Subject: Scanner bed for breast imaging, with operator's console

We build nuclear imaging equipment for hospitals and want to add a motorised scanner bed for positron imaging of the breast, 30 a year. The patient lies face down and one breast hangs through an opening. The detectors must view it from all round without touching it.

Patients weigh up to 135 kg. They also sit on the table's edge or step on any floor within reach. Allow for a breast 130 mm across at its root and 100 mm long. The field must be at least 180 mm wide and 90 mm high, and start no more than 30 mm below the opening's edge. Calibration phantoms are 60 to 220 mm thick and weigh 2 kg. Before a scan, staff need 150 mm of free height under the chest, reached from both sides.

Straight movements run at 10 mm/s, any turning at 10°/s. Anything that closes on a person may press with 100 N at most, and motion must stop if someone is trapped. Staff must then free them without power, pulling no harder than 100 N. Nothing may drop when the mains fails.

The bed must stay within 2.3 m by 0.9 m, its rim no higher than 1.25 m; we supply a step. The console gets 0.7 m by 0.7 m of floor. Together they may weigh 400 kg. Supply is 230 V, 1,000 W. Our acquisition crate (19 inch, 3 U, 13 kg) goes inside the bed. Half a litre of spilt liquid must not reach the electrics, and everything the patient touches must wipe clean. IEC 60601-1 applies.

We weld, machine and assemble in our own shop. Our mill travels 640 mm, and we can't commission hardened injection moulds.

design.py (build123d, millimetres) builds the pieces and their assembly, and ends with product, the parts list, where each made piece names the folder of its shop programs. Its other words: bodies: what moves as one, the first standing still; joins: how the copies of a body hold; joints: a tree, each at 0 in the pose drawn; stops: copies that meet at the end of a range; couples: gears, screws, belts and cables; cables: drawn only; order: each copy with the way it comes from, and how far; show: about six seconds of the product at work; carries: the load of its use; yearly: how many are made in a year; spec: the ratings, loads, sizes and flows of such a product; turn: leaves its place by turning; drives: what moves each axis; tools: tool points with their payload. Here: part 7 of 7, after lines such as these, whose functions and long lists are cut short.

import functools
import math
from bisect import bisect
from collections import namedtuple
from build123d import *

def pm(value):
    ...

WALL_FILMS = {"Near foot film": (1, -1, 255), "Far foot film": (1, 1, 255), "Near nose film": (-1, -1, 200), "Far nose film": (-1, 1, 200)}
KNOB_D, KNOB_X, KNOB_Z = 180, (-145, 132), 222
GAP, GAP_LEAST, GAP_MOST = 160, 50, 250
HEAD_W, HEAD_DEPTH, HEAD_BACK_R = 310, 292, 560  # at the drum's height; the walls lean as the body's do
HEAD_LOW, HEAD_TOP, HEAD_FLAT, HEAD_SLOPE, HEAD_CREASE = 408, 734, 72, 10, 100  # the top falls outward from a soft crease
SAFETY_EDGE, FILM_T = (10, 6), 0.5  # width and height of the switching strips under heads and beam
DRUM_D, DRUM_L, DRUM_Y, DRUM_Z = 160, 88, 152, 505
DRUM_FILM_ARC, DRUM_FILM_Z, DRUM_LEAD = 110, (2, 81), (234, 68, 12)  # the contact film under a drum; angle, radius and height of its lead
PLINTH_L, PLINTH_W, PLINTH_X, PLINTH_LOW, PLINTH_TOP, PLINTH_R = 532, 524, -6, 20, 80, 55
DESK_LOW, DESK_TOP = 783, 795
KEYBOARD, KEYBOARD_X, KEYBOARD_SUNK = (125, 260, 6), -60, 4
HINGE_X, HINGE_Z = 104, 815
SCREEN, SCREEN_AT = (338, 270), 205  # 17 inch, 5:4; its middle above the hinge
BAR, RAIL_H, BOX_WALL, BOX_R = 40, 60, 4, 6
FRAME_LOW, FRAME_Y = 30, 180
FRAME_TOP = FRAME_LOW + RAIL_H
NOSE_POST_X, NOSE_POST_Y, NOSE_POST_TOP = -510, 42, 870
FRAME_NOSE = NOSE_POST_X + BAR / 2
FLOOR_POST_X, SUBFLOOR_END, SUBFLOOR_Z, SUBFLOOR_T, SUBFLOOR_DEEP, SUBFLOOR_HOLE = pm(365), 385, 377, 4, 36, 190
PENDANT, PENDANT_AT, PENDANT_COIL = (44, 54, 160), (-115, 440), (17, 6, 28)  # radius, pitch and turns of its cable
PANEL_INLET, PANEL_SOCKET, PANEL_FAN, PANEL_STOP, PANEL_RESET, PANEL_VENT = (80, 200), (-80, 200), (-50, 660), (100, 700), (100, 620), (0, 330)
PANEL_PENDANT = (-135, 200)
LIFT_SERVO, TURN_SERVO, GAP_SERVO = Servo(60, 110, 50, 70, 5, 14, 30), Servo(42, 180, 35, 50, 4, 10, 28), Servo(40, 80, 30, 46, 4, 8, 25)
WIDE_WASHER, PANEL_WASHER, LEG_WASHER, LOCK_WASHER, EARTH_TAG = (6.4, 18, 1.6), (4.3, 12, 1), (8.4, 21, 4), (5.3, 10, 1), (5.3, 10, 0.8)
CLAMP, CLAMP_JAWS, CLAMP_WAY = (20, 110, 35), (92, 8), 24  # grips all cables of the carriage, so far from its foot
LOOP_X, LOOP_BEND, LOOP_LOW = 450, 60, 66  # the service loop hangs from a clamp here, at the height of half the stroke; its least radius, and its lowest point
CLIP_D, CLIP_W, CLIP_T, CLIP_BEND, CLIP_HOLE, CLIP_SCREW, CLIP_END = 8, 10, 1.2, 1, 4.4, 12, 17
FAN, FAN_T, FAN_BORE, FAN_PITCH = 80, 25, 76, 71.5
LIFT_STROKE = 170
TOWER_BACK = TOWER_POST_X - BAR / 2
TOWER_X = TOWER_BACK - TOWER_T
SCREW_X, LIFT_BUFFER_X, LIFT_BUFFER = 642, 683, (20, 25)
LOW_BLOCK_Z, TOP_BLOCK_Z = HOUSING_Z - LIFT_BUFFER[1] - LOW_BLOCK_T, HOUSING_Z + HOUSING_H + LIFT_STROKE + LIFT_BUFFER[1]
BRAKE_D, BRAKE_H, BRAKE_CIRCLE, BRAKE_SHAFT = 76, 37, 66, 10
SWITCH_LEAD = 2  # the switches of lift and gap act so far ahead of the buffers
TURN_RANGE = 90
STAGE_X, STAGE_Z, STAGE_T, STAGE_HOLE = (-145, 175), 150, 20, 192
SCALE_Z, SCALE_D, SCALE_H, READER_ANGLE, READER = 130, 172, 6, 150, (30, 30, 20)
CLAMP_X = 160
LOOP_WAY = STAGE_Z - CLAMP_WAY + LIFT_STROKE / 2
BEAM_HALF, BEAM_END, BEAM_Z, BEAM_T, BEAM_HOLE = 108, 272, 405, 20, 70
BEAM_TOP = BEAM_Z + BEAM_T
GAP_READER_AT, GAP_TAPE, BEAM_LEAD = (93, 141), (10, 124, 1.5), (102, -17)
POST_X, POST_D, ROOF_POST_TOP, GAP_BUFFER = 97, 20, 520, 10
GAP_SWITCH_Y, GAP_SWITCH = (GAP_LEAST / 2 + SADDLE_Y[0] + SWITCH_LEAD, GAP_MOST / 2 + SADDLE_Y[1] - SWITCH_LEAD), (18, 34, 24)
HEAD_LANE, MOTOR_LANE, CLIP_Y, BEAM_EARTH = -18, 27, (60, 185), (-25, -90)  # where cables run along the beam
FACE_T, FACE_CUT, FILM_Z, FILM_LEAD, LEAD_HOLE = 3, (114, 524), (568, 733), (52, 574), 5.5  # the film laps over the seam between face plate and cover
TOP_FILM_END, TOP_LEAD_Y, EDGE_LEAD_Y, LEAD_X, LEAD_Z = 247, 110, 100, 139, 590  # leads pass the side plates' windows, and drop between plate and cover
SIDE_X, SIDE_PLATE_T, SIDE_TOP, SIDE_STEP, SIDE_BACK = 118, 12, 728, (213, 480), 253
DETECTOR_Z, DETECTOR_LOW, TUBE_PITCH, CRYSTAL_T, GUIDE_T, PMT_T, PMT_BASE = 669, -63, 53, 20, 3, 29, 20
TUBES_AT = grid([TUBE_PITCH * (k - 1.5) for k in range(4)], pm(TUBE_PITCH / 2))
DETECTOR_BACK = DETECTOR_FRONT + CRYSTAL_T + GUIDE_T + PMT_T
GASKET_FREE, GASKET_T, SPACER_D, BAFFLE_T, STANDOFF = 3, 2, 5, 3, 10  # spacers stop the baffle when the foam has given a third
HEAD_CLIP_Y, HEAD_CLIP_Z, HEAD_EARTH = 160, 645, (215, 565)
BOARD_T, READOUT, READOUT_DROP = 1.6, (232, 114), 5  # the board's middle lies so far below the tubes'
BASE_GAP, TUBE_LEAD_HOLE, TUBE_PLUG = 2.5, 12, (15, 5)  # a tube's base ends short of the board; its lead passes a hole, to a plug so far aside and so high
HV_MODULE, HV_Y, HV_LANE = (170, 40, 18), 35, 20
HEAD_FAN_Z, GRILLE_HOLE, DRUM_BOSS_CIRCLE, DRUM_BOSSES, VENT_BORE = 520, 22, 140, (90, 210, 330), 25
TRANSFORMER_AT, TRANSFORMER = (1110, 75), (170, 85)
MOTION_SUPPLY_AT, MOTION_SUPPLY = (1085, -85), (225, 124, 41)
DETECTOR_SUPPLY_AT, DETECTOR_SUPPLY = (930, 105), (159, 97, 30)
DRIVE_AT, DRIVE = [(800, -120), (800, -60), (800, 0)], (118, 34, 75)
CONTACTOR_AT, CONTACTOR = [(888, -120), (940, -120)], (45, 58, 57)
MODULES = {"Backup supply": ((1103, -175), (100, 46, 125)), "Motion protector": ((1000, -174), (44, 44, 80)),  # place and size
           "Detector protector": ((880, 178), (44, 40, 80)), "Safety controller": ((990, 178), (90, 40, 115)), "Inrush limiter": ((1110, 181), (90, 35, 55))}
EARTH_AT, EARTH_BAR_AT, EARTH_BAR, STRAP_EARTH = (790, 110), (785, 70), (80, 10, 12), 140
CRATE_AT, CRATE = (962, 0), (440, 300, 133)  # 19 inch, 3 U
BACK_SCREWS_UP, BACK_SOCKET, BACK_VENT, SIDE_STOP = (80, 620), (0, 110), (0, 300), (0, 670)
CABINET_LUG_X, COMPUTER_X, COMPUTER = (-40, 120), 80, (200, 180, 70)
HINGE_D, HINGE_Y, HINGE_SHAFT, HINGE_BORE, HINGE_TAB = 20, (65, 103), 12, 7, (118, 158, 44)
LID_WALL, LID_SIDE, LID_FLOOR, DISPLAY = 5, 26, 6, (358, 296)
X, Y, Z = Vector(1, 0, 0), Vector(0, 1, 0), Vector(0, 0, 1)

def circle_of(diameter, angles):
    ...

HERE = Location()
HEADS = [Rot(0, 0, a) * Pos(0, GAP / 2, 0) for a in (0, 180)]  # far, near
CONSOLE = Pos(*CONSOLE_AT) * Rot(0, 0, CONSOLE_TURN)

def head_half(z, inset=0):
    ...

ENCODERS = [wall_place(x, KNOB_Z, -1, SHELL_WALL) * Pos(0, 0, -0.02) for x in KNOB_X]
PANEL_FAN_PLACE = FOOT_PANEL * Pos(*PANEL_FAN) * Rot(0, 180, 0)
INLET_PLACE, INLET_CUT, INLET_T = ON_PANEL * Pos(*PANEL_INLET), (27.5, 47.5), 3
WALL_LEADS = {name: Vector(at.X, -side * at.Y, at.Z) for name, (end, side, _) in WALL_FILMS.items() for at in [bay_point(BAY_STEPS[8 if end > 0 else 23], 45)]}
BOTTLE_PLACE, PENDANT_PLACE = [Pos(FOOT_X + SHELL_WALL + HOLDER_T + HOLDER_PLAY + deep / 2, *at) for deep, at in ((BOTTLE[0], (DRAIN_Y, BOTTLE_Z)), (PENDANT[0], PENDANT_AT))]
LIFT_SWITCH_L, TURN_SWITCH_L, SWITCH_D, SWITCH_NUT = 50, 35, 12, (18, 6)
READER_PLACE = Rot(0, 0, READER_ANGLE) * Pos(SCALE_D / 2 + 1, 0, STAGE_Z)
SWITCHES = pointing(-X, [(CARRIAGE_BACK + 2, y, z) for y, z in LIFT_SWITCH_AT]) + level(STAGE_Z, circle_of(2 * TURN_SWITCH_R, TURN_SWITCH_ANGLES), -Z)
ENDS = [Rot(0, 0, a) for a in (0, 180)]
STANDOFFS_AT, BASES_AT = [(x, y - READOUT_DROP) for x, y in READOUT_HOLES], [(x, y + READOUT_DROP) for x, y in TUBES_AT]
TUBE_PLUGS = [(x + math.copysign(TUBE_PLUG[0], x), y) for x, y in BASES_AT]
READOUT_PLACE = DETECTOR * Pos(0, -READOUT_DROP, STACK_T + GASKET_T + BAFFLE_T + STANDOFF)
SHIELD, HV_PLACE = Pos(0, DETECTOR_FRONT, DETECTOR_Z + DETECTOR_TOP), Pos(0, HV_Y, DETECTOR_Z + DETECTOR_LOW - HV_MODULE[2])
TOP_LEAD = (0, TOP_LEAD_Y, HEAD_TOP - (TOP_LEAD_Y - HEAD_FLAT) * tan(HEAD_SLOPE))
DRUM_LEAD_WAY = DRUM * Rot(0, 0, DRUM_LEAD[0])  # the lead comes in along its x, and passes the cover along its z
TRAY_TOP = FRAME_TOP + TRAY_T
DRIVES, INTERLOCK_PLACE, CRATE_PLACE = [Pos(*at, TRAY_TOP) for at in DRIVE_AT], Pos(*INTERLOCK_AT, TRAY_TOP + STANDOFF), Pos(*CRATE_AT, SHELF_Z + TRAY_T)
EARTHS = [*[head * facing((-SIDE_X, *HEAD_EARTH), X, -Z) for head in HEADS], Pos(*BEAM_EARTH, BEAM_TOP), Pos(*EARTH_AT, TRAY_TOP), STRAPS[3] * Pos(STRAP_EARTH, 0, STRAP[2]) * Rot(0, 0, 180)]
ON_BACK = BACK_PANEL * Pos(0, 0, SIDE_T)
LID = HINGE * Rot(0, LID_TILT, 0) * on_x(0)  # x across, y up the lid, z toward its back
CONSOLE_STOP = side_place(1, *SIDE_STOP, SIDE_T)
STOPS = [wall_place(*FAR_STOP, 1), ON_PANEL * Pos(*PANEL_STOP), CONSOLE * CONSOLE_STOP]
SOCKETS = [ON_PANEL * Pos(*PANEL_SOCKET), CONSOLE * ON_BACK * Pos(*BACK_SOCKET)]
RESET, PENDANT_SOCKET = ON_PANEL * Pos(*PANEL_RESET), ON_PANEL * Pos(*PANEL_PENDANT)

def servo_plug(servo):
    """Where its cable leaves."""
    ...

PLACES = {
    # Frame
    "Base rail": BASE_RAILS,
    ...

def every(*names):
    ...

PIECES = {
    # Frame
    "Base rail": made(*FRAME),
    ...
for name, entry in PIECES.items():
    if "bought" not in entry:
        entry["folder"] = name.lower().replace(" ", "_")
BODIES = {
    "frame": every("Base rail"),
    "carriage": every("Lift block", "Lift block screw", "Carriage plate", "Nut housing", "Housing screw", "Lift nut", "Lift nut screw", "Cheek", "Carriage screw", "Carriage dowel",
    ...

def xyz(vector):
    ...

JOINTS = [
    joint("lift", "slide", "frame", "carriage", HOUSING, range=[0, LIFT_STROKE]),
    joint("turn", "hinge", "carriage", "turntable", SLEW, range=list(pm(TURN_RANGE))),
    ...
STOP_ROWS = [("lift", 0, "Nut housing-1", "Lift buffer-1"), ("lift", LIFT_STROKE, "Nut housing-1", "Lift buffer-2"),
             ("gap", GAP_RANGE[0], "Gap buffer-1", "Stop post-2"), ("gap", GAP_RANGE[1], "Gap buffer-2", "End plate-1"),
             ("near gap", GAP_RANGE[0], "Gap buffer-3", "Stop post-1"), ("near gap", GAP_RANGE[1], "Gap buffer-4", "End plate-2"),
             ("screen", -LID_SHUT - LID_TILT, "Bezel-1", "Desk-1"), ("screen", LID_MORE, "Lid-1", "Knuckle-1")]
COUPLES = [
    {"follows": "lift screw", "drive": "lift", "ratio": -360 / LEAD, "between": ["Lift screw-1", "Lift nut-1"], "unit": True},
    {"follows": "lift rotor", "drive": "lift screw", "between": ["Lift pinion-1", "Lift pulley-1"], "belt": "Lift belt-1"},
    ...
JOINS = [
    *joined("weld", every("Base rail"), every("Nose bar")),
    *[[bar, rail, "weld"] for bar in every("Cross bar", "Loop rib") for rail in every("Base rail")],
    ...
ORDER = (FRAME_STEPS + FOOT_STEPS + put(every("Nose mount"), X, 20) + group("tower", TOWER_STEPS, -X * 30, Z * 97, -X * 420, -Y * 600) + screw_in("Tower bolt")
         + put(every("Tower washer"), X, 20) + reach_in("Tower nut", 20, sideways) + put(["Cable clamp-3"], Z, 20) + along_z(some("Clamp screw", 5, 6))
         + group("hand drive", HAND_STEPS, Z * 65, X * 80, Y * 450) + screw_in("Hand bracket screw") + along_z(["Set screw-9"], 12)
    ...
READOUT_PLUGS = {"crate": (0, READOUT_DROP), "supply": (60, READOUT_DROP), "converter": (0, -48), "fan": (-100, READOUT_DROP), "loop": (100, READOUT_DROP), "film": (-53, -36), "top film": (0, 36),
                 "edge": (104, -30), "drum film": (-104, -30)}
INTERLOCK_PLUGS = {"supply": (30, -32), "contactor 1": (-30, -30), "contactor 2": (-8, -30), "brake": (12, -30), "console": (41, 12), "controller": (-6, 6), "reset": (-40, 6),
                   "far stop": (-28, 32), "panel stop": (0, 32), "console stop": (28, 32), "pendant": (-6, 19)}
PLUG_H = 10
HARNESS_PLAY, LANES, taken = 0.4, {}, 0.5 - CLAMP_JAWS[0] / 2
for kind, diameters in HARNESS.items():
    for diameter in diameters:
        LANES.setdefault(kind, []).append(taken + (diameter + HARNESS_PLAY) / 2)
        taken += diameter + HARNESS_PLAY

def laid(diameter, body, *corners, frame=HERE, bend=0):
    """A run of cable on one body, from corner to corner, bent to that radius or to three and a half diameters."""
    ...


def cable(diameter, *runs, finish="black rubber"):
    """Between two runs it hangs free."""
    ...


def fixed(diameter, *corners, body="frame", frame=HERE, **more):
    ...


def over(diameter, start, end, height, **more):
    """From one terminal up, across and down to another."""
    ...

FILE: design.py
def on_drive(k, along, across=0):
    return DRIVE_AT[k][0] + along, DRIVE_AT[k][1] + across, TRAY_TOP + DRIVE[2]


def on_interlock(name):
    return tuple((INTERLOCK_PLACE * Pos(*INTERLOCK_PLUGS[name], BOARD_T + PLUG_H)).position)


def on_top(at, size, along, across):
    return at[0] + along, at[1] + across, TRAY_TOP + size[-1]


def on_module(name, along, across=0):
    return on_top(*MODULES[name], along, across)


def on_contactor(k, along, across=0):
    return on_top(CONTACTOR_AT[k], CONTACTOR, along, across)


def behind(place, x, y, depth):
    return tuple((place * Pos(x, y, -depth)).position)


def to_crate(x, z, start):
    """Corners from a terminal on the supply tray, up beside the shelf, to a card of the crate."""
    return [start, (*start[:2], z), (x, -RISER_Y, z), (x, -RISER_Y, CARD_Z), (x, CARD_Y, CARD_Z)]


def through_arch(diameter, lane, corners):
    """Through the arches of tower and carriage, and up to the clamp on the loop rib."""
    return laid(diameter, "frame", *corners, (DROP_X, lane, ARCH_WAY), (LOOP_X + 62, lane, ARCH_WAY), (LOOP_X + 44, lane, LOOP_WAY), (LOOP_X - CLAMP[0] / 2, lane, LOOP_WAY))


def from_drive(terminal, height, lane):
    return [terminal, (*terminal[:2], height), (DROP_X, lane, height)]


def under_stage(diameter, lane, *corners):
    """Begins at the bottom of the service loop, which rises to the carriage's clamp."""
    jaws = (CLAMP_X + CLAMP[0] / 2, lane, STAGE_WAY)
    loop = laid(diameter, "carriage", (LOOP_X - CLAMP[0] / 2 - 2 * LOOP_BEND, lane, LOOP_LOW), (CLAMP_X + 85, lane, LOOP_LOW), (CLAMP_X + 45, lane, STAGE_WAY), jaws, bend=LOOP_BEND)
    return loop[:-1] + laid(diameter, "carriage", jaws, *corners)


def up_column(diameter, lane, x, y):
    return under_stage(diameter, lane, (CLAMP_X - 32, lane, STAGE_WAY), (CLAMP_X - 64, lane, LOW_WAY), (x, y, LOW_WAY), (x, y, STAGE_Z))


def to_beam(diameter, lane, start, x, y, *corners, frame=HERE):
    """Three runs: to the tower's arch, under the stage, and from the column's top onto the beam. The cable twists in the column."""
    rise = (frame * Pos(x, y, 0)).position
    return through_arch(diameter, lane, start), up_column(diameter, lane, rise.X, rise.Y), laid(diameter, "turntable", (x, y, BEAM_Z - 30), *corners, frame=frame)


def on_earth_bar(way):
    return on_top(EARTH_BAR_AT, EARTH_BAR, 8 * (way - 3), 0)


def on_lug(place, out=0):
    return tuple((place * Pos(0, 20 + out, LOCK_WASHER[2] + 2.5)).position)


def on_readout(name):
    return tuple((READOUT_PLACE * Pos(*READOUT_PLUGS[name], BOARD_T + PLUG_H)).position)


def wall_film_lead(k, name):
    """Behind the bay's wall, and round the tower's post to the safety controller; it has a plug, so that the shell comes off."""
    (end, side, _), start, terminal, height = WALL_FILMS[name], tuple(WALL_LEADS[name]), on_module("Safety controller", 8 * k - 38, 10), 300 + 4 * k
    post = side * (FRAME_Y + BAR / 2 + 12)
    if end > 0:
        corners = [(TOWER_X - 45, *start[1:]), (TOWER_X - 15, post, start[2]), (TOWER_X - 15, post, height)]
    else:
        rail = side * (FRAME_Y + 5), FRAME_TOP + 2
        corners = [(NOSE_POST_X, *start[1:]), (NOSE_POST_X, start[1], FRAME_TOP + 15), (FRAME_NOSE + 30, *rail), (TOWER_X - 65, *rail), (TOWER_X - 25, post, FRAME_TOP + 20), (TOWER_X - 25, post, height)]
    return fixed(3, start, *corners, (DROP_X, post, height), (*terminal[:2], height), terminal, finish=SAFETY_YELLOW)


def pendant_cable():
    """Coiled, from the pendant down to its plug."""
    (r, pitch, turns), (x, y, z), plug = PENDANT_COIL, PENDANT_PLACE.position, behind(PENDANT_SOCKET, 0, 0, -45)
    coil = [["frame", xyz(Vector(x, y, z - 35 - pitch * k / 4) + out * r), xyz((Z.cross(out) * 2 * math.pi * r - Z * pitch).normalized())] for k in range(4 * turns + 1) for out in [X.rotate(Axis.Z, 90 * k - 90)]]
    return cable(5, [["frame", xyz((x, y, z - 12)), xyz(-Z)]], coil, [["frame", xyz(plug), xyz(-X)]])


def hv_lead(x, z):
    """Corners from an output of the converter, up between baffle and board, to the base of the tube at x, z."""
    plane, low = DETECTOR_BACK + GASKET_T + BAFFLE_T + STANDOFF / 2, HV_PLACE.position.Z + HV_MODULE[2] / 2
    lane = x - math.copysign(HV_LANE, x) * (z > DETECTOR_Z)
    end = [(lane, plane, z), (x - math.copysign(PMT_BASE / 2, x), plane, z)] if z > DETECTOR_Z else [(x, plane, z - PMT_BASE / 2)]
    return [(lane, HV_Y + HV_MODULE[1] / 2, low), (lane, plane, low), *end]


def head_cables(k):
    body, head, x = ("far head", "near head")[k], HEADS[k], (875, 916)[k]
    lane, supply_lane, earth_lane, loop_lane = [LANES[kind][k] for kind in ("trunk", "head supply", "earth", "head loop")]
    plug, supply, fan, converter, loop, face_film, top_film, edge, drum_film = [on_readout(name) for name in ("crate", "supply", "fan", "converter", "loop", "film", "top film", "edge", "drum film")]
    from_card = lambda x, lane, z: [(x, CARD_Y, CARD_Z), (x, -RISER_Y, CARD_Z), (x, -RISER_Y, z), (DROP_X, lane, z)]
    wall, turn_y, edge_z, supply_z = CLIP_WAY - SIDE_X, plug[1] + 15, HEAD_LOW - SAFETY_EDGE[1] / 2, HEAD_CLIP_Z - 9
    film_end, film_bend = [(DRUM_LEAD_WAY * Pos(r, 0, DRUM_LEAD[2])).position for r in (DRUM_D / 2, DRUM_LEAD[1])]
    inside = functools.partial(fixed, body=body, frame=head)
    return [cable(8, *to_beam(8, lane, from_card(x, lane, 330 + 20 * k), HEAD_LANE, -4, (HEAD_LANE, -4, BEAM_WAY), (HEAD_LANE, 222, BEAM_WAY), (HEAD_LANE, 222, 520), (HEAD_LANE, 240, 545), frame=ENDS[k]),
                  laid(8, body, (wall, HEAD_CLIP_Y + 25, HEAD_CLIP_Z), (wall, plug[1] + 35, HEAD_CLIP_Z), (0, plug[1] + 35, DETECTOR_Z), plug, frame=head)),
            cable(5, *to_beam(5, supply_lane, from_card(x + 12, supply_lane, 340 + 20 * k), HEAD_LANE, -11, (HEAD_LANE, -11, SUPPLY_WAY), (HEAD_LANE, 215, SUPPLY_WAY), (HEAD_LANE, 215, 522), (HEAD_LANE, 233, 548), frame=ENDS[k]),
                  laid(5, body, (wall + 4, HEAD_CLIP_Y + 25, supply_z), (wall + 4, plug[1] + 22, supply_z), (supply[0], plug[1] + 22, DETECTOR_Z), supply, frame=head), finish="red rubber"),
            cable(3, *to_beam(3, earth_lane, from_drive(on_earth_bar(k), 235 + 5 * k, earth_lane), -9, -4, (-9, -4, BEAM_WAY), (-9, 235, BEAM_WAY), (-27, 252, BEAM_WAY), (-27, 252, 530), (-35, 262, 550), frame=ENDS[k]),
                  laid(3, body, on_lug(EARTHS[k], 12), on_lug(EARTHS[k])), finish=EARTH_GREEN),
            cable(3, *to_beam(3, loop_lane, from_drive(on_module("Safety controller", -38 + 8 * k, -10), 255 + 5 * k, loop_lane), -4.5, -4, (-4.5, -4, BEAM_WAY), (-4.5, 238, BEAM_WAY),
                              (-15, 260, BEAM_WAY), (-15, 260, 530), (-18, 268, 552), frame=ENDS[k]),
                  laid(3, body, (wall, HEAD_CLIP_Y + 25, HEAD_CLIP_Z + 10), (wall, HEAD_CLIP_Y - 20, HEAD_CLIP_Z + 10), (loop[0], turn_y, loop[2]), loop, frame=head), finish=SAFETY_YELLOW),
            inside(3, fan, (fan[0], DRUM_Y, fan[2]), (fan[0], DRUM_Y, HEAD_FAN_Z + 5), (HEAD_W / 2, DRUM_Y, HEAD_FAN_Z + 5)),
            inside(2, face_film, (face_film[0], turn_y, face_film[2]), (face_film[0], turn_y, FILM_LEAD[1]), (FILM_LEAD[0], 0, FILM_LEAD[1]), finish=SAFETY_YELLOW),
            inside(2, top_film, (top_film[0], TOP_LEAD_Y, top_film[2]), TOP_LEAD, finish=SAFETY_YELLOW),
            inside(2, edge, (edge[0], EDGE_LEAD_Y, edge[2]), (edge[0], EDGE_LEAD_Y, LEAD_Z), (-LEAD_X, EDGE_LEAD_Y, LEAD_Z), (-LEAD_X, EDGE_LEAD_Y, edge_z),
                   (SAFETY_EDGE[0] - head_half(HEAD_LOW), EDGE_LEAD_Y, edge_z), finish=SAFETY_YELLOW),
            inside(2, drum_film, (drum_film[0], film_bend.Y, drum_film[2]), (drum_film[0], film_bend.Y, LEAD_Z), (LEAD_X, film_bend.Y, LEAD_Z), (LEAD_X, film_bend.Y, film_bend.Z), film_bend, film_end, finish=SAFETY_YELLOW),
            inside(3, converter, (converter[0], turn_y, converter[2]), (converter[0], turn_y, converter[2] - 22), (converter[0], HV_Y + HV_MODULE[1] / 2, converter[2] - 22)),
            *[over(2, (*base, -BASE_GAP), (*socket, BOARD_T + TUBE_PLUG[1]), 16, body=body, frame=head * READOUT_PLACE) for base, socket in zip(BASES_AT, TUBE_PLUGS)],
            *[inside(2, *hv_lead(x, DETECTOR_Z + up), finish="red rubber") for x, up in TUBES_AT]]


DROP_X, RISER_Y, CARD_Y, CARD_Z, ARCH_WAY, CLIP_WAY = 722, 230, -CRATE[1] / 2 - 2.5, 670, FRAME_TOP + CLAMP_WAY, CLIP_T + CLIP_D / 2
STAGE_WAY, LOW_WAY, SWITCH_WAY, BEAM_WAY, SUPPLY_WAY, RAIL_WAY = STAGE_Z - CLAMP_WAY, 64, 202, BEAM_TOP + CLIP_WAY, 438.5, 444
EARTH_GREEN, SAFETY_YELLOW = "green rubber", "yellow rubber"
MAINS_IN, LINK_IN, CONSOLE_IN = behind(INLET_PLACE, 0, 0, 32), behind(SOCKETS[0], 0, 0, 22), ON_BACK * Pos(*BACK_SOCKET)
LIMITER_OUT, LIMITER_IN = [on_module("Inrush limiter", along) for along in pm(35)]
WINDING = [on_top(TRANSFORMER_AT, TRANSFORMER, *at) for at in circle_of(100, (0, 300, 180, 240))]
LIFT_PLUG, TURN_PLUG, GAP_PLUG = [tuple((PLACES[name][0] * Pos(servo_plug(servo))).position) for name, servo in (("Lift motor", LIFT_SERVO), ("Turn motor", TURN_SERVO), ("Gap motor", GAP_SERVO))]
SWITCH_TAILS = [behind(switch, 0, 0, length + 6) for switch, length in zip(SWITCHES, 2 * [LIFT_SWITCH_L] + 2 * [TURN_SWITCH_L])]
READER_TAIL, FAR_STOP_TAIL, PANEL_STOP_TAIL = behind(READER_PLACE, 12, 0, READER[2]), behind(STOPS[0], 0, 0, 47), behind(STOPS[1], 0, 0, 47)
COMPUTER_TOP = PLINTH_TOP + COMPUTER[2]
(TAPE_LANE, SCALE_LANE), (GAP_LANE, TURN_LANE) = LANES["reader"], LANES["motor"]
# Rails: 230 V 4.5 A from the inlet (switch, fuse, filter) through the inrush limiter and the isolation transformer to both supplies and the crate; each of their cables has an earth core.
#   24 V 25 A from the motion supply, through the backup supply, to the motion protector, which fuses every wire that goes on:
#   20 A through both contactors in series to the three drives (lift 11 A, 33 A peak; turn 6 A; gap 3 A); 2 A to the drives' logic;
#   6 A to the interlock board: 1.2 A behind its 2 A fuse, and 2.5 A behind its 4 A fuse by the link cable to the console, which has no mains.
#   12 V 12 A from the detector supply to the detector protector: 0.5 A to the panel fan, and 2 A for each head through the crate to its board (1 A), which feeds fan and converter.
#   A head's supply has a cable of its own, in which fan and converter have one return and the amplifiers another; the two meet only in the crate.
#   Its 32 pulses run in a trunk of 32 micro-coaxial lines under a common screen, each with its own ground pin at both ends.
#   1 kV from each converter by eight leads to the tubes' bases; it returns by their signal leads' ground. The crate sets and reads it.
# Drive 1: lift motor and encoder in one cable, two limit switches, height knob. Drive 2: turn motor, brake and encoder in one cable, scale reader, two limit switches.
# Drive 3: gap motor and encoder in one cable, two limit switches, gap knob, and the reader of the tape on the far saddle. The crate commands the drives by CAN.
# The three stop buttons and the pendant's lie in series in both channels of the safety controller, which drops both contactors, the drives' torque and both brakes.
# It stays off until the reset button is pressed and let go, and only if the mirror contacts show both contactors open.
# The films on face, top and drum and the edge of each head lie in one monitored loop; each edge of the beam and each film on the bay's end walls has its own. All go to the controller.
# A touch stops all axes, and they stay dead while it lasts. Whoever is caught is freed by hand, without power: the handwheel winds the lift, and turn and gap are pushed back.
# The knobs are live only while the pendant's enabling switch is held half way: the controller passes that to drives 1 and 3 with their torque release.
# So whoever drives the heads at the bay has a stop button in the other hand. If the mains fails the knobs still work for a minute, from the backup supply.
# The lift brake's current also passes the brake switch of drive 1, so it lifts only while that drive holds the weight.
# Earth: from the inlet to its own stud on the supply tray, and from the bar there to the studs of frame, beam and both heads.
CABLES = [
    fixed(7, MAINS_IN, (1225, *MAINS_IN[1:]), (1225, MAINS_IN[1], 255), (*LIMITER_IN[:2], 255), LIMITER_IN),
    over(7, LIMITER_OUT, WINDING[0], 235),
    fixed(3, behind(INLET_PLACE, 8, -12, 32), (1235, PANEL_INLET[0] + 8, PANEL_INLET[1] - 12), (1235, 150, 200), (EARTH_AT[0], 150, 200), (EARTH_AT[0], 150, TRAY_TOP + 3.5), on_lug(EARTHS[3]), finish=EARTH_GREEN),
    over(7, WINDING[1], on_top(MOTION_SUPPLY_AT, MOTION_SUPPLY, 102, -30), 225),
    over(7, WINDING[2], on_top(DETECTOR_SUPPLY_AT, DETECTOR_SUPPLY, 70, 20), 225),
    fixed(7, *to_crate(1125, 290, WINDING[3])),
    fixed(5, on_interlock("console"), (*on_interlock("console")[:2], 250), (1215, LINK_IN[1], 250), (1215, *LINK_IN[1:]), LINK_IN),
    over(8, on_top(MOTION_SUPPLY_AT, MOTION_SUPPLY, -40, -35), on_module("Backup supply", 35), 255, finish="red rubber"),
    over(8, on_module("Backup supply", -30), on_module("Motion protector", 12), 255, finish="red rubber"),
    over(8, on_module("Motion protector", -12, -10), on_contactor(1, 12), 210, finish="red rubber"),
    over(8, on_contactor(1, -2), on_contactor(0, -10), 190, finish="red rubber"),
    over(8, on_contactor(0, 10, 9), on_drive(0, 30), 210, finish="red rubber"),
    over(6, on_drive(0, 38), on_drive(1, 38), 195, finish="red rubber"),
    over(6, on_drive(1, 24), on_drive(2, 24), 195, finish="red rubber"),
    over(5, on_module("Motion protector", 0, 14), on_interlock("supply"), 225, finish="red rubber"),
    over(4, on_module("Motion protector", -14, 14), on_drive(0, 21, -4), 240, finish="red rubber"),
    *[over(4, on_interlock(f"contactor {k + 1}"), on_contactor(k, -16, 10), 175) for k in (0, 1)],
    over(6, on_interlock("controller"), on_module("Safety controller", 20), 240, finish=SAFETY_YELLOW),
    over(4, on_module("Safety controller", 0, -10), on_drive(2, 30, 4), 232, finish=SAFETY_YELLOW),
    fixed(4, on_interlock("reset"), (*on_interlock("reset")[:2], 340), (1225, 75, 340), (1225, 75, 580), (1225, *PANEL_RESET), behind(RESET, 0, 0, 47)),
    over(4, on_interlock("brake"), on_drive(0, -38, 4), 230),
    fixed(4, on_drive(0, -22, 4), (*on_drive(0, -22, 4)[:2], 250), (TOWER_BACK + 110, 0, 250), (TOWER_BACK + 110, 0, LOW_BLOCK_Z - 20), (SCREW_X + BRAKE_D / 2, 0, LOW_BLOCK_Z - 20)),
    fixed(4, on_interlock("far stop"), (*on_interlock("far stop")[:2], 280), (FAR_STOP_TAIL[0] + 40, RISER_Y, 280), (FAR_STOP_TAIL[0] + 40, RISER_Y, 700), (FAR_STOP_TAIL[0], RISER_Y, FAR_STOP_TAIL[2]), FAR_STOP_TAIL),
    fixed(4, on_interlock("panel stop"), (*on_interlock("panel stop")[:2], 320), (1232, 60, 320), (1232, 60, 650), (1232, *PANEL_STOP), PANEL_STOP_TAIL),
    fixed(4, on_interlock("console stop"), (*on_interlock("console stop")[:2], 270), (1240, LINK_IN[1] + 6, 270), (1240, LINK_IN[1] + 6, LINK_IN[2] + 3), behind(SOCKETS[0], 6, 3, 22)),
    fixed(5, on_interlock("pendant"), (*on_interlock("pendant")[:2], 300), (1228, PANEL_PENDANT[0], 300), (1228, *PANEL_PENDANT), behind(PENDANT_SOCKET, 0, 0, 22), finish=SAFETY_YELLOW),
    pendant_cable(),
    *[wall_film_lead(k, name) for k, name in enumerate(WALL_FILMS)],

    over(5, on_top(DETECTOR_SUPPLY_AT, DETECTOR_SUPPLY, -70, 20), on_module("Detector protector", -12), 215, finish="red rubber"),
    fixed(5, *to_crate(1003, 300, on_module("Detector protector", 2))),
    fixed(3, on_module("Detector protector", 14), (*on_module("Detector protector", 14)[:2], 360), (1245, PANEL_FAN[0], 360), (1245, *PANEL_FAN), behind(PANEL_FAN_PLACE, 0, 0, 2 - FAN_T)),
    fixed(4, *to_crate(962, 270, on_drive(2, 36))),
    *[over(4, on_drive(k, 4, 4), on_drive(k + 1, 4, -4), 188) for k in (0, 1)],
    fixed(5, (1085, CARD_Y, CARD_Z), (1085, -RISER_Y, CARD_Z), (1085, -RISER_Y, 400), (1225, LINK_IN[1] - 6, 400), (1225, LINK_IN[1] - 6, LINK_IN[2] - 3), behind(SOCKETS[0], -6, -3, 22)),
    *[fixed(4, behind(encoder, 0, 0, 46), behind(encoder, 0, 0, 46 + out), (end[0], -RISER_Y - 65 + out, KNOB_Z), (*end[:2], KNOB_Z), end)
      for encoder, out, end in zip(ENCODERS, (40, 24), (on_drive(0, 1, -4), on_drive(2, 10, 4)))],
    fixed(8, on_drive(0, -30), (*on_drive(0, -30)[:2], 290), (LIFT_PLUG[0] + 45, 0, 350), (LIFT_PLUG[0] + 45, *LIFT_PLUG[1:]), LIFT_PLUG, finish="orange rubber"),
    *[fixed(3, on_drive(0, -6, side), (*on_drive(0, -6, side)[:2], 228 + side), (DROP_X + 14, tail[1], 228 + side), (x, tail[1], 228 + side), (x, *tail[1:]), tail) for tail, side, x in zip(SWITCH_TAILS[:2], pm(4), (660, 655))],
    cable(8, through_arch(8, TURN_LANE, from_drive(on_drive(1, -30), 215, TURN_LANE)),
          under_stage(8, TURN_LANE, (CLAMP_X - 40, TURN_LANE, STAGE_WAY), (CLAMP_X - 40, TURN_LANE, LOW_WAY - 4), (250, 72, LOW_WAY - 4), (250, 72, 190), (*TURN_PLUG[:2], 190), TURN_PLUG), finish="orange rubber"),
    cable(4, through_arch(4, SCALE_LANE, from_drive(on_drive(1, -8), 205, SCALE_LANE)),
          under_stage(4, SCALE_LANE, (CLAMP_X - 46, SCALE_LANE, STAGE_WAY), (CLAMP_X - 64, SCALE_LANE, LOW_WAY + 10), (*READER_TAIL[:2], LOW_WAY + 10), READER_TAIL)),
    *[cable(3, through_arch(3, lane, from_drive(on_drive(1, -2, side), 200 + side, lane)),
            under_stage(3, lane, (CLAMP_X - 24, lane, STAGE_WAY), (CLAMP_X - 24, lane, 100), (190, y, 100), (190, y, SWITCH_WAY), *[(190, 130, SWITCH_WAY), (tail[0], 130, SWITCH_WAY)] * (tail[0] < 0), (*tail[:2], SWITCH_WAY), tail))
      for tail, lane, side, y in zip(SWITCH_TAILS[2:], LANES["turn switch"], pm(3), (62, 67))],
    cable(8, *to_beam(8, GAP_LANE, from_drive(on_drive(2, -22), 205, GAP_LANE), MOTOR_LANE, -10, (MOTOR_LANE, -10, BEAM_WAY), (MOTOR_LANE, 258, BEAM_WAY), (MOTOR_LANE, 258, 550),
                      (*GAP_PLUG[:2], 550), GAP_PLUG), finish="orange rubber"),
    *[cable(3, *to_beam(3, lane, from_drive(on_drive(2, -8, side), 188, lane), 1, rise, (1, rise, RAIL_WAY), *corners, (GAP_SWITCH[0] / 2 - POST_X, y, RAIL_WAY)))
      for y, lane, side, rise, corners in zip(GAP_SWITCH_Y, LANES["gap switch"], pm(3), (17, 11), ([], [(-82, 11, RAIL_WAY), (-82, GAP_SWITCH_Y[1] - 25, RAIL_WAY), (-72, GAP_SWITCH_Y[1], RAIL_WAY)]))],
    cable(4, *to_beam(4, TAPE_LANE, from_drive(on_drive(2, -2, 4), 196, TAPE_LANE), 10, 20, (10, 20, RAIL_WAY), (GAP_READER_AT[0], 20, RAIL_WAY), (GAP_READER_AT[0], GAP_READER_AT[1] - 6, RAIL_WAY))),
    *[cable(3, *to_beam(3, lane, from_drive(on_module("Safety controller", -18 + 4 * side, -10), 268 + 2 * side, lane), 26 * side, BEAM_LEAD[1], (26 * side, BEAM_LEAD[1], RAIL_WAY),
                        (BEAM_LEAD[0] * side, BEAM_LEAD[1], RAIL_WAY), (BEAM_LEAD[0] * side, BEAM_LEAD[1], BEAM_Z)), finish=SAFETY_YELLOW) for side, lane in zip((-1, 1), LANES["beam edge"])],
    cable(3, *to_beam(3, LANES["earth"][2], from_drive(on_earth_bar(2), 245, LANES["earth"][2]), -14, -22, (-14, -22, 438), on_lug(EARTHS[2], 20), on_lug(EARTHS[2])), finish=EARTH_GREEN),
    fixed(3, on_earth_bar(6), (*on_earth_bar(6)[:2], 210), (*on_lug(EARTHS[4], 12)[:2], 210), on_lug(EARTHS[4], 12), on_lug(EARTHS[4]), finish=EARTH_GREEN),
    *head_cables(0), *head_cables(1),
    fixed(10, behind(SOCKETS[0], 0, 0, -45), (1420, *LINK_IN[1:]), (1420, LINK_IN[1], 6), (1465, -620, 6), tuple((CONSOLE * Pos(345, 0, 6)).position),
          behind(SOCKETS[1], 0, 0, -130), behind(SOCKETS[1], 0, 0, -45), finish="grey rubber"),
    fixed(8, behind(CONSOLE_IN, 0, 0, 22), behind(CONSOLE_IN, 0, 0, 75), (COMPUTER_X + 30, 0, COMPUTER_TOP), frame=CONSOLE),
    fixed(4, behind(CONSOLE_IN, 6, 0, 22), behind(CONSOLE_IN, 6, 0, 45), (COMPUTER_X, 60, SIDE_STOP[1] - 60), behind(CONSOLE_STOP, 0, 0, 80), behind(CONSOLE_STOP, 0, 0, 47), frame=CONSOLE),
    fixed(3, (KEYBOARD_X, 0, DESK_TOP - KEYBOARD_SUNK), (KEYBOARD_X, 0, 300), (COMPUTER_X - 92, 0, 220), (COMPUTER_X - 92, 0, COMPUTER_TOP), frame=CONSOLE),
    cable(4, laid(4, "frame", (COMPUTER_X - 92, 30, COMPUTER_TOP), (COMPUTER_X - 92, 30, 690), (HINGE_X, 0, 745), (HINGE_X, 0, HINGE_Z), (HINGE_X, HINGE_Y[0], HINGE_Z), frame=CONSOLE),
          laid(4, "lid", (HINGE_TAB[1] - 10, 0, 0), (HINGE_TAB[1] + 16, 0, 0), (HINGE_TAB[1] + 16, SCREEN_AT - DISPLAY[1] / 2, 0), frame=CONSOLE * LID)),
]

product = {
    "name": "Prone breast PET scanner with operator console",
    "yearly": 30,
    "pieces": PIECES,
    "bodies": BODIES,
    "joins": JOINS,
    "joints": JOINTS,
    "stops": [{"joint": name, "at": at, "between": between} for name, at, *between in STOP_ROWS],
    "couples": COUPLES,
    # Lift: 0.64 N m x 2 on a 5 mm lead gives 1450 N against 810 N of weight; the brake holds 2 N m against 0.64. Its drive stops at 150 N over or under the weight.
    #   Without power the handwheel winds it through the brake: 3.2 N m upward, which is 50 N on its handle.
    # Turn: 0.32 N m x 5 x 90 gives 68 N m through the worm, which locks itself; its drive allows 100 N x the faces' distance from the axis, 12.5 at most.
    #   The wheel slips on the hub at 6 x 295 N x 0.12 x 2 faces x 81 mm = 34 N m, so 80 N on a drum turns the heads back by hand.
    # Gap: the hub slips at 0.13 N m, of which friction takes 0.05, so a head presses with 90 N at most; the tape on the saddle gives the gap, whether it has slipped or not.
    #   Raised round the cup, the heads may close to 160 mm; the narrower gaps serve a smaller cup or a phantom.
    # All three run only while the pendant or a key of the console is held. Films on the heads and on the bay's end walls, and edges under heads and beam, stop them.
    #   Each drive also switches off once its axis lags by 1 mm or 1 degree.
    "drives": [{"joint": "lift", "by": every("Lift motor", "Lift motor shaft"), "rated": 1450, "peak": 3000, "speed": 10, "brake": True},
               {"joint": "turn", "by": every("Turn motor", "Turn motor shaft"), "rated": 12.5, "peak": 34, "speed": 10, "brake": True},
               {"joint": "gap", "by": every("Gap motor", "Gap motor shaft"), "rated": 90, "peak": 90, "speed": 10, "brake": False}],
    "tools": [{"on": "Contact film-1", "at": [0, GAP / 2, DETECTOR_Z], "payload_kg": 2}],  # a calibration phantom; the patient lies on the table
    "cables": CABLES,
    "order": ORDER,
    # A scan touches nothing: the heads open, rise round the cup, close in to 4.5 mm from it, and turn about it
    "show": [{"move": {"gap": 40, "gap knob": 180}, "seconds": 0.8}, {"move": {"lift": LIFT_STROKE - SWITCH_LEAD, "height knob": 360}, "seconds": 1.2}, {"move": {"gap": 0, "gap knob": 0}, "seconds": 0.8},
             {"move": {"turn": -TURN_RANGE}, "seconds": 1}, {"move": {"turn": TURN_RANGE}, "seconds": 2, "steady": True}, {"move": {"turn": 0}, "seconds": 1},
             {"move": {"lift": 0, "height knob": 0}, "seconds": 1}],
    "carries": [{"on": ["Deck-1", "Chest bearer-1"], "newtons": 1325}],
    # The patient also sits on the table's edge, midway between two outriggers, and steps on the bay's floor
    "spec": {"grams": 335000, "volts": 230, "watts": 1000,
             "loads": [{"on": "Near edge tube-1", "newtons": 1325, "way": [0, 0, -1], "at": [780, -277, 981]},
                       {"on": "Subfloor-1", "newtons": 1325, "way": [0, 0, -1], "at": [280, -200, SUBFLOOR_Z + SUBFLOOR_T]}]},
}
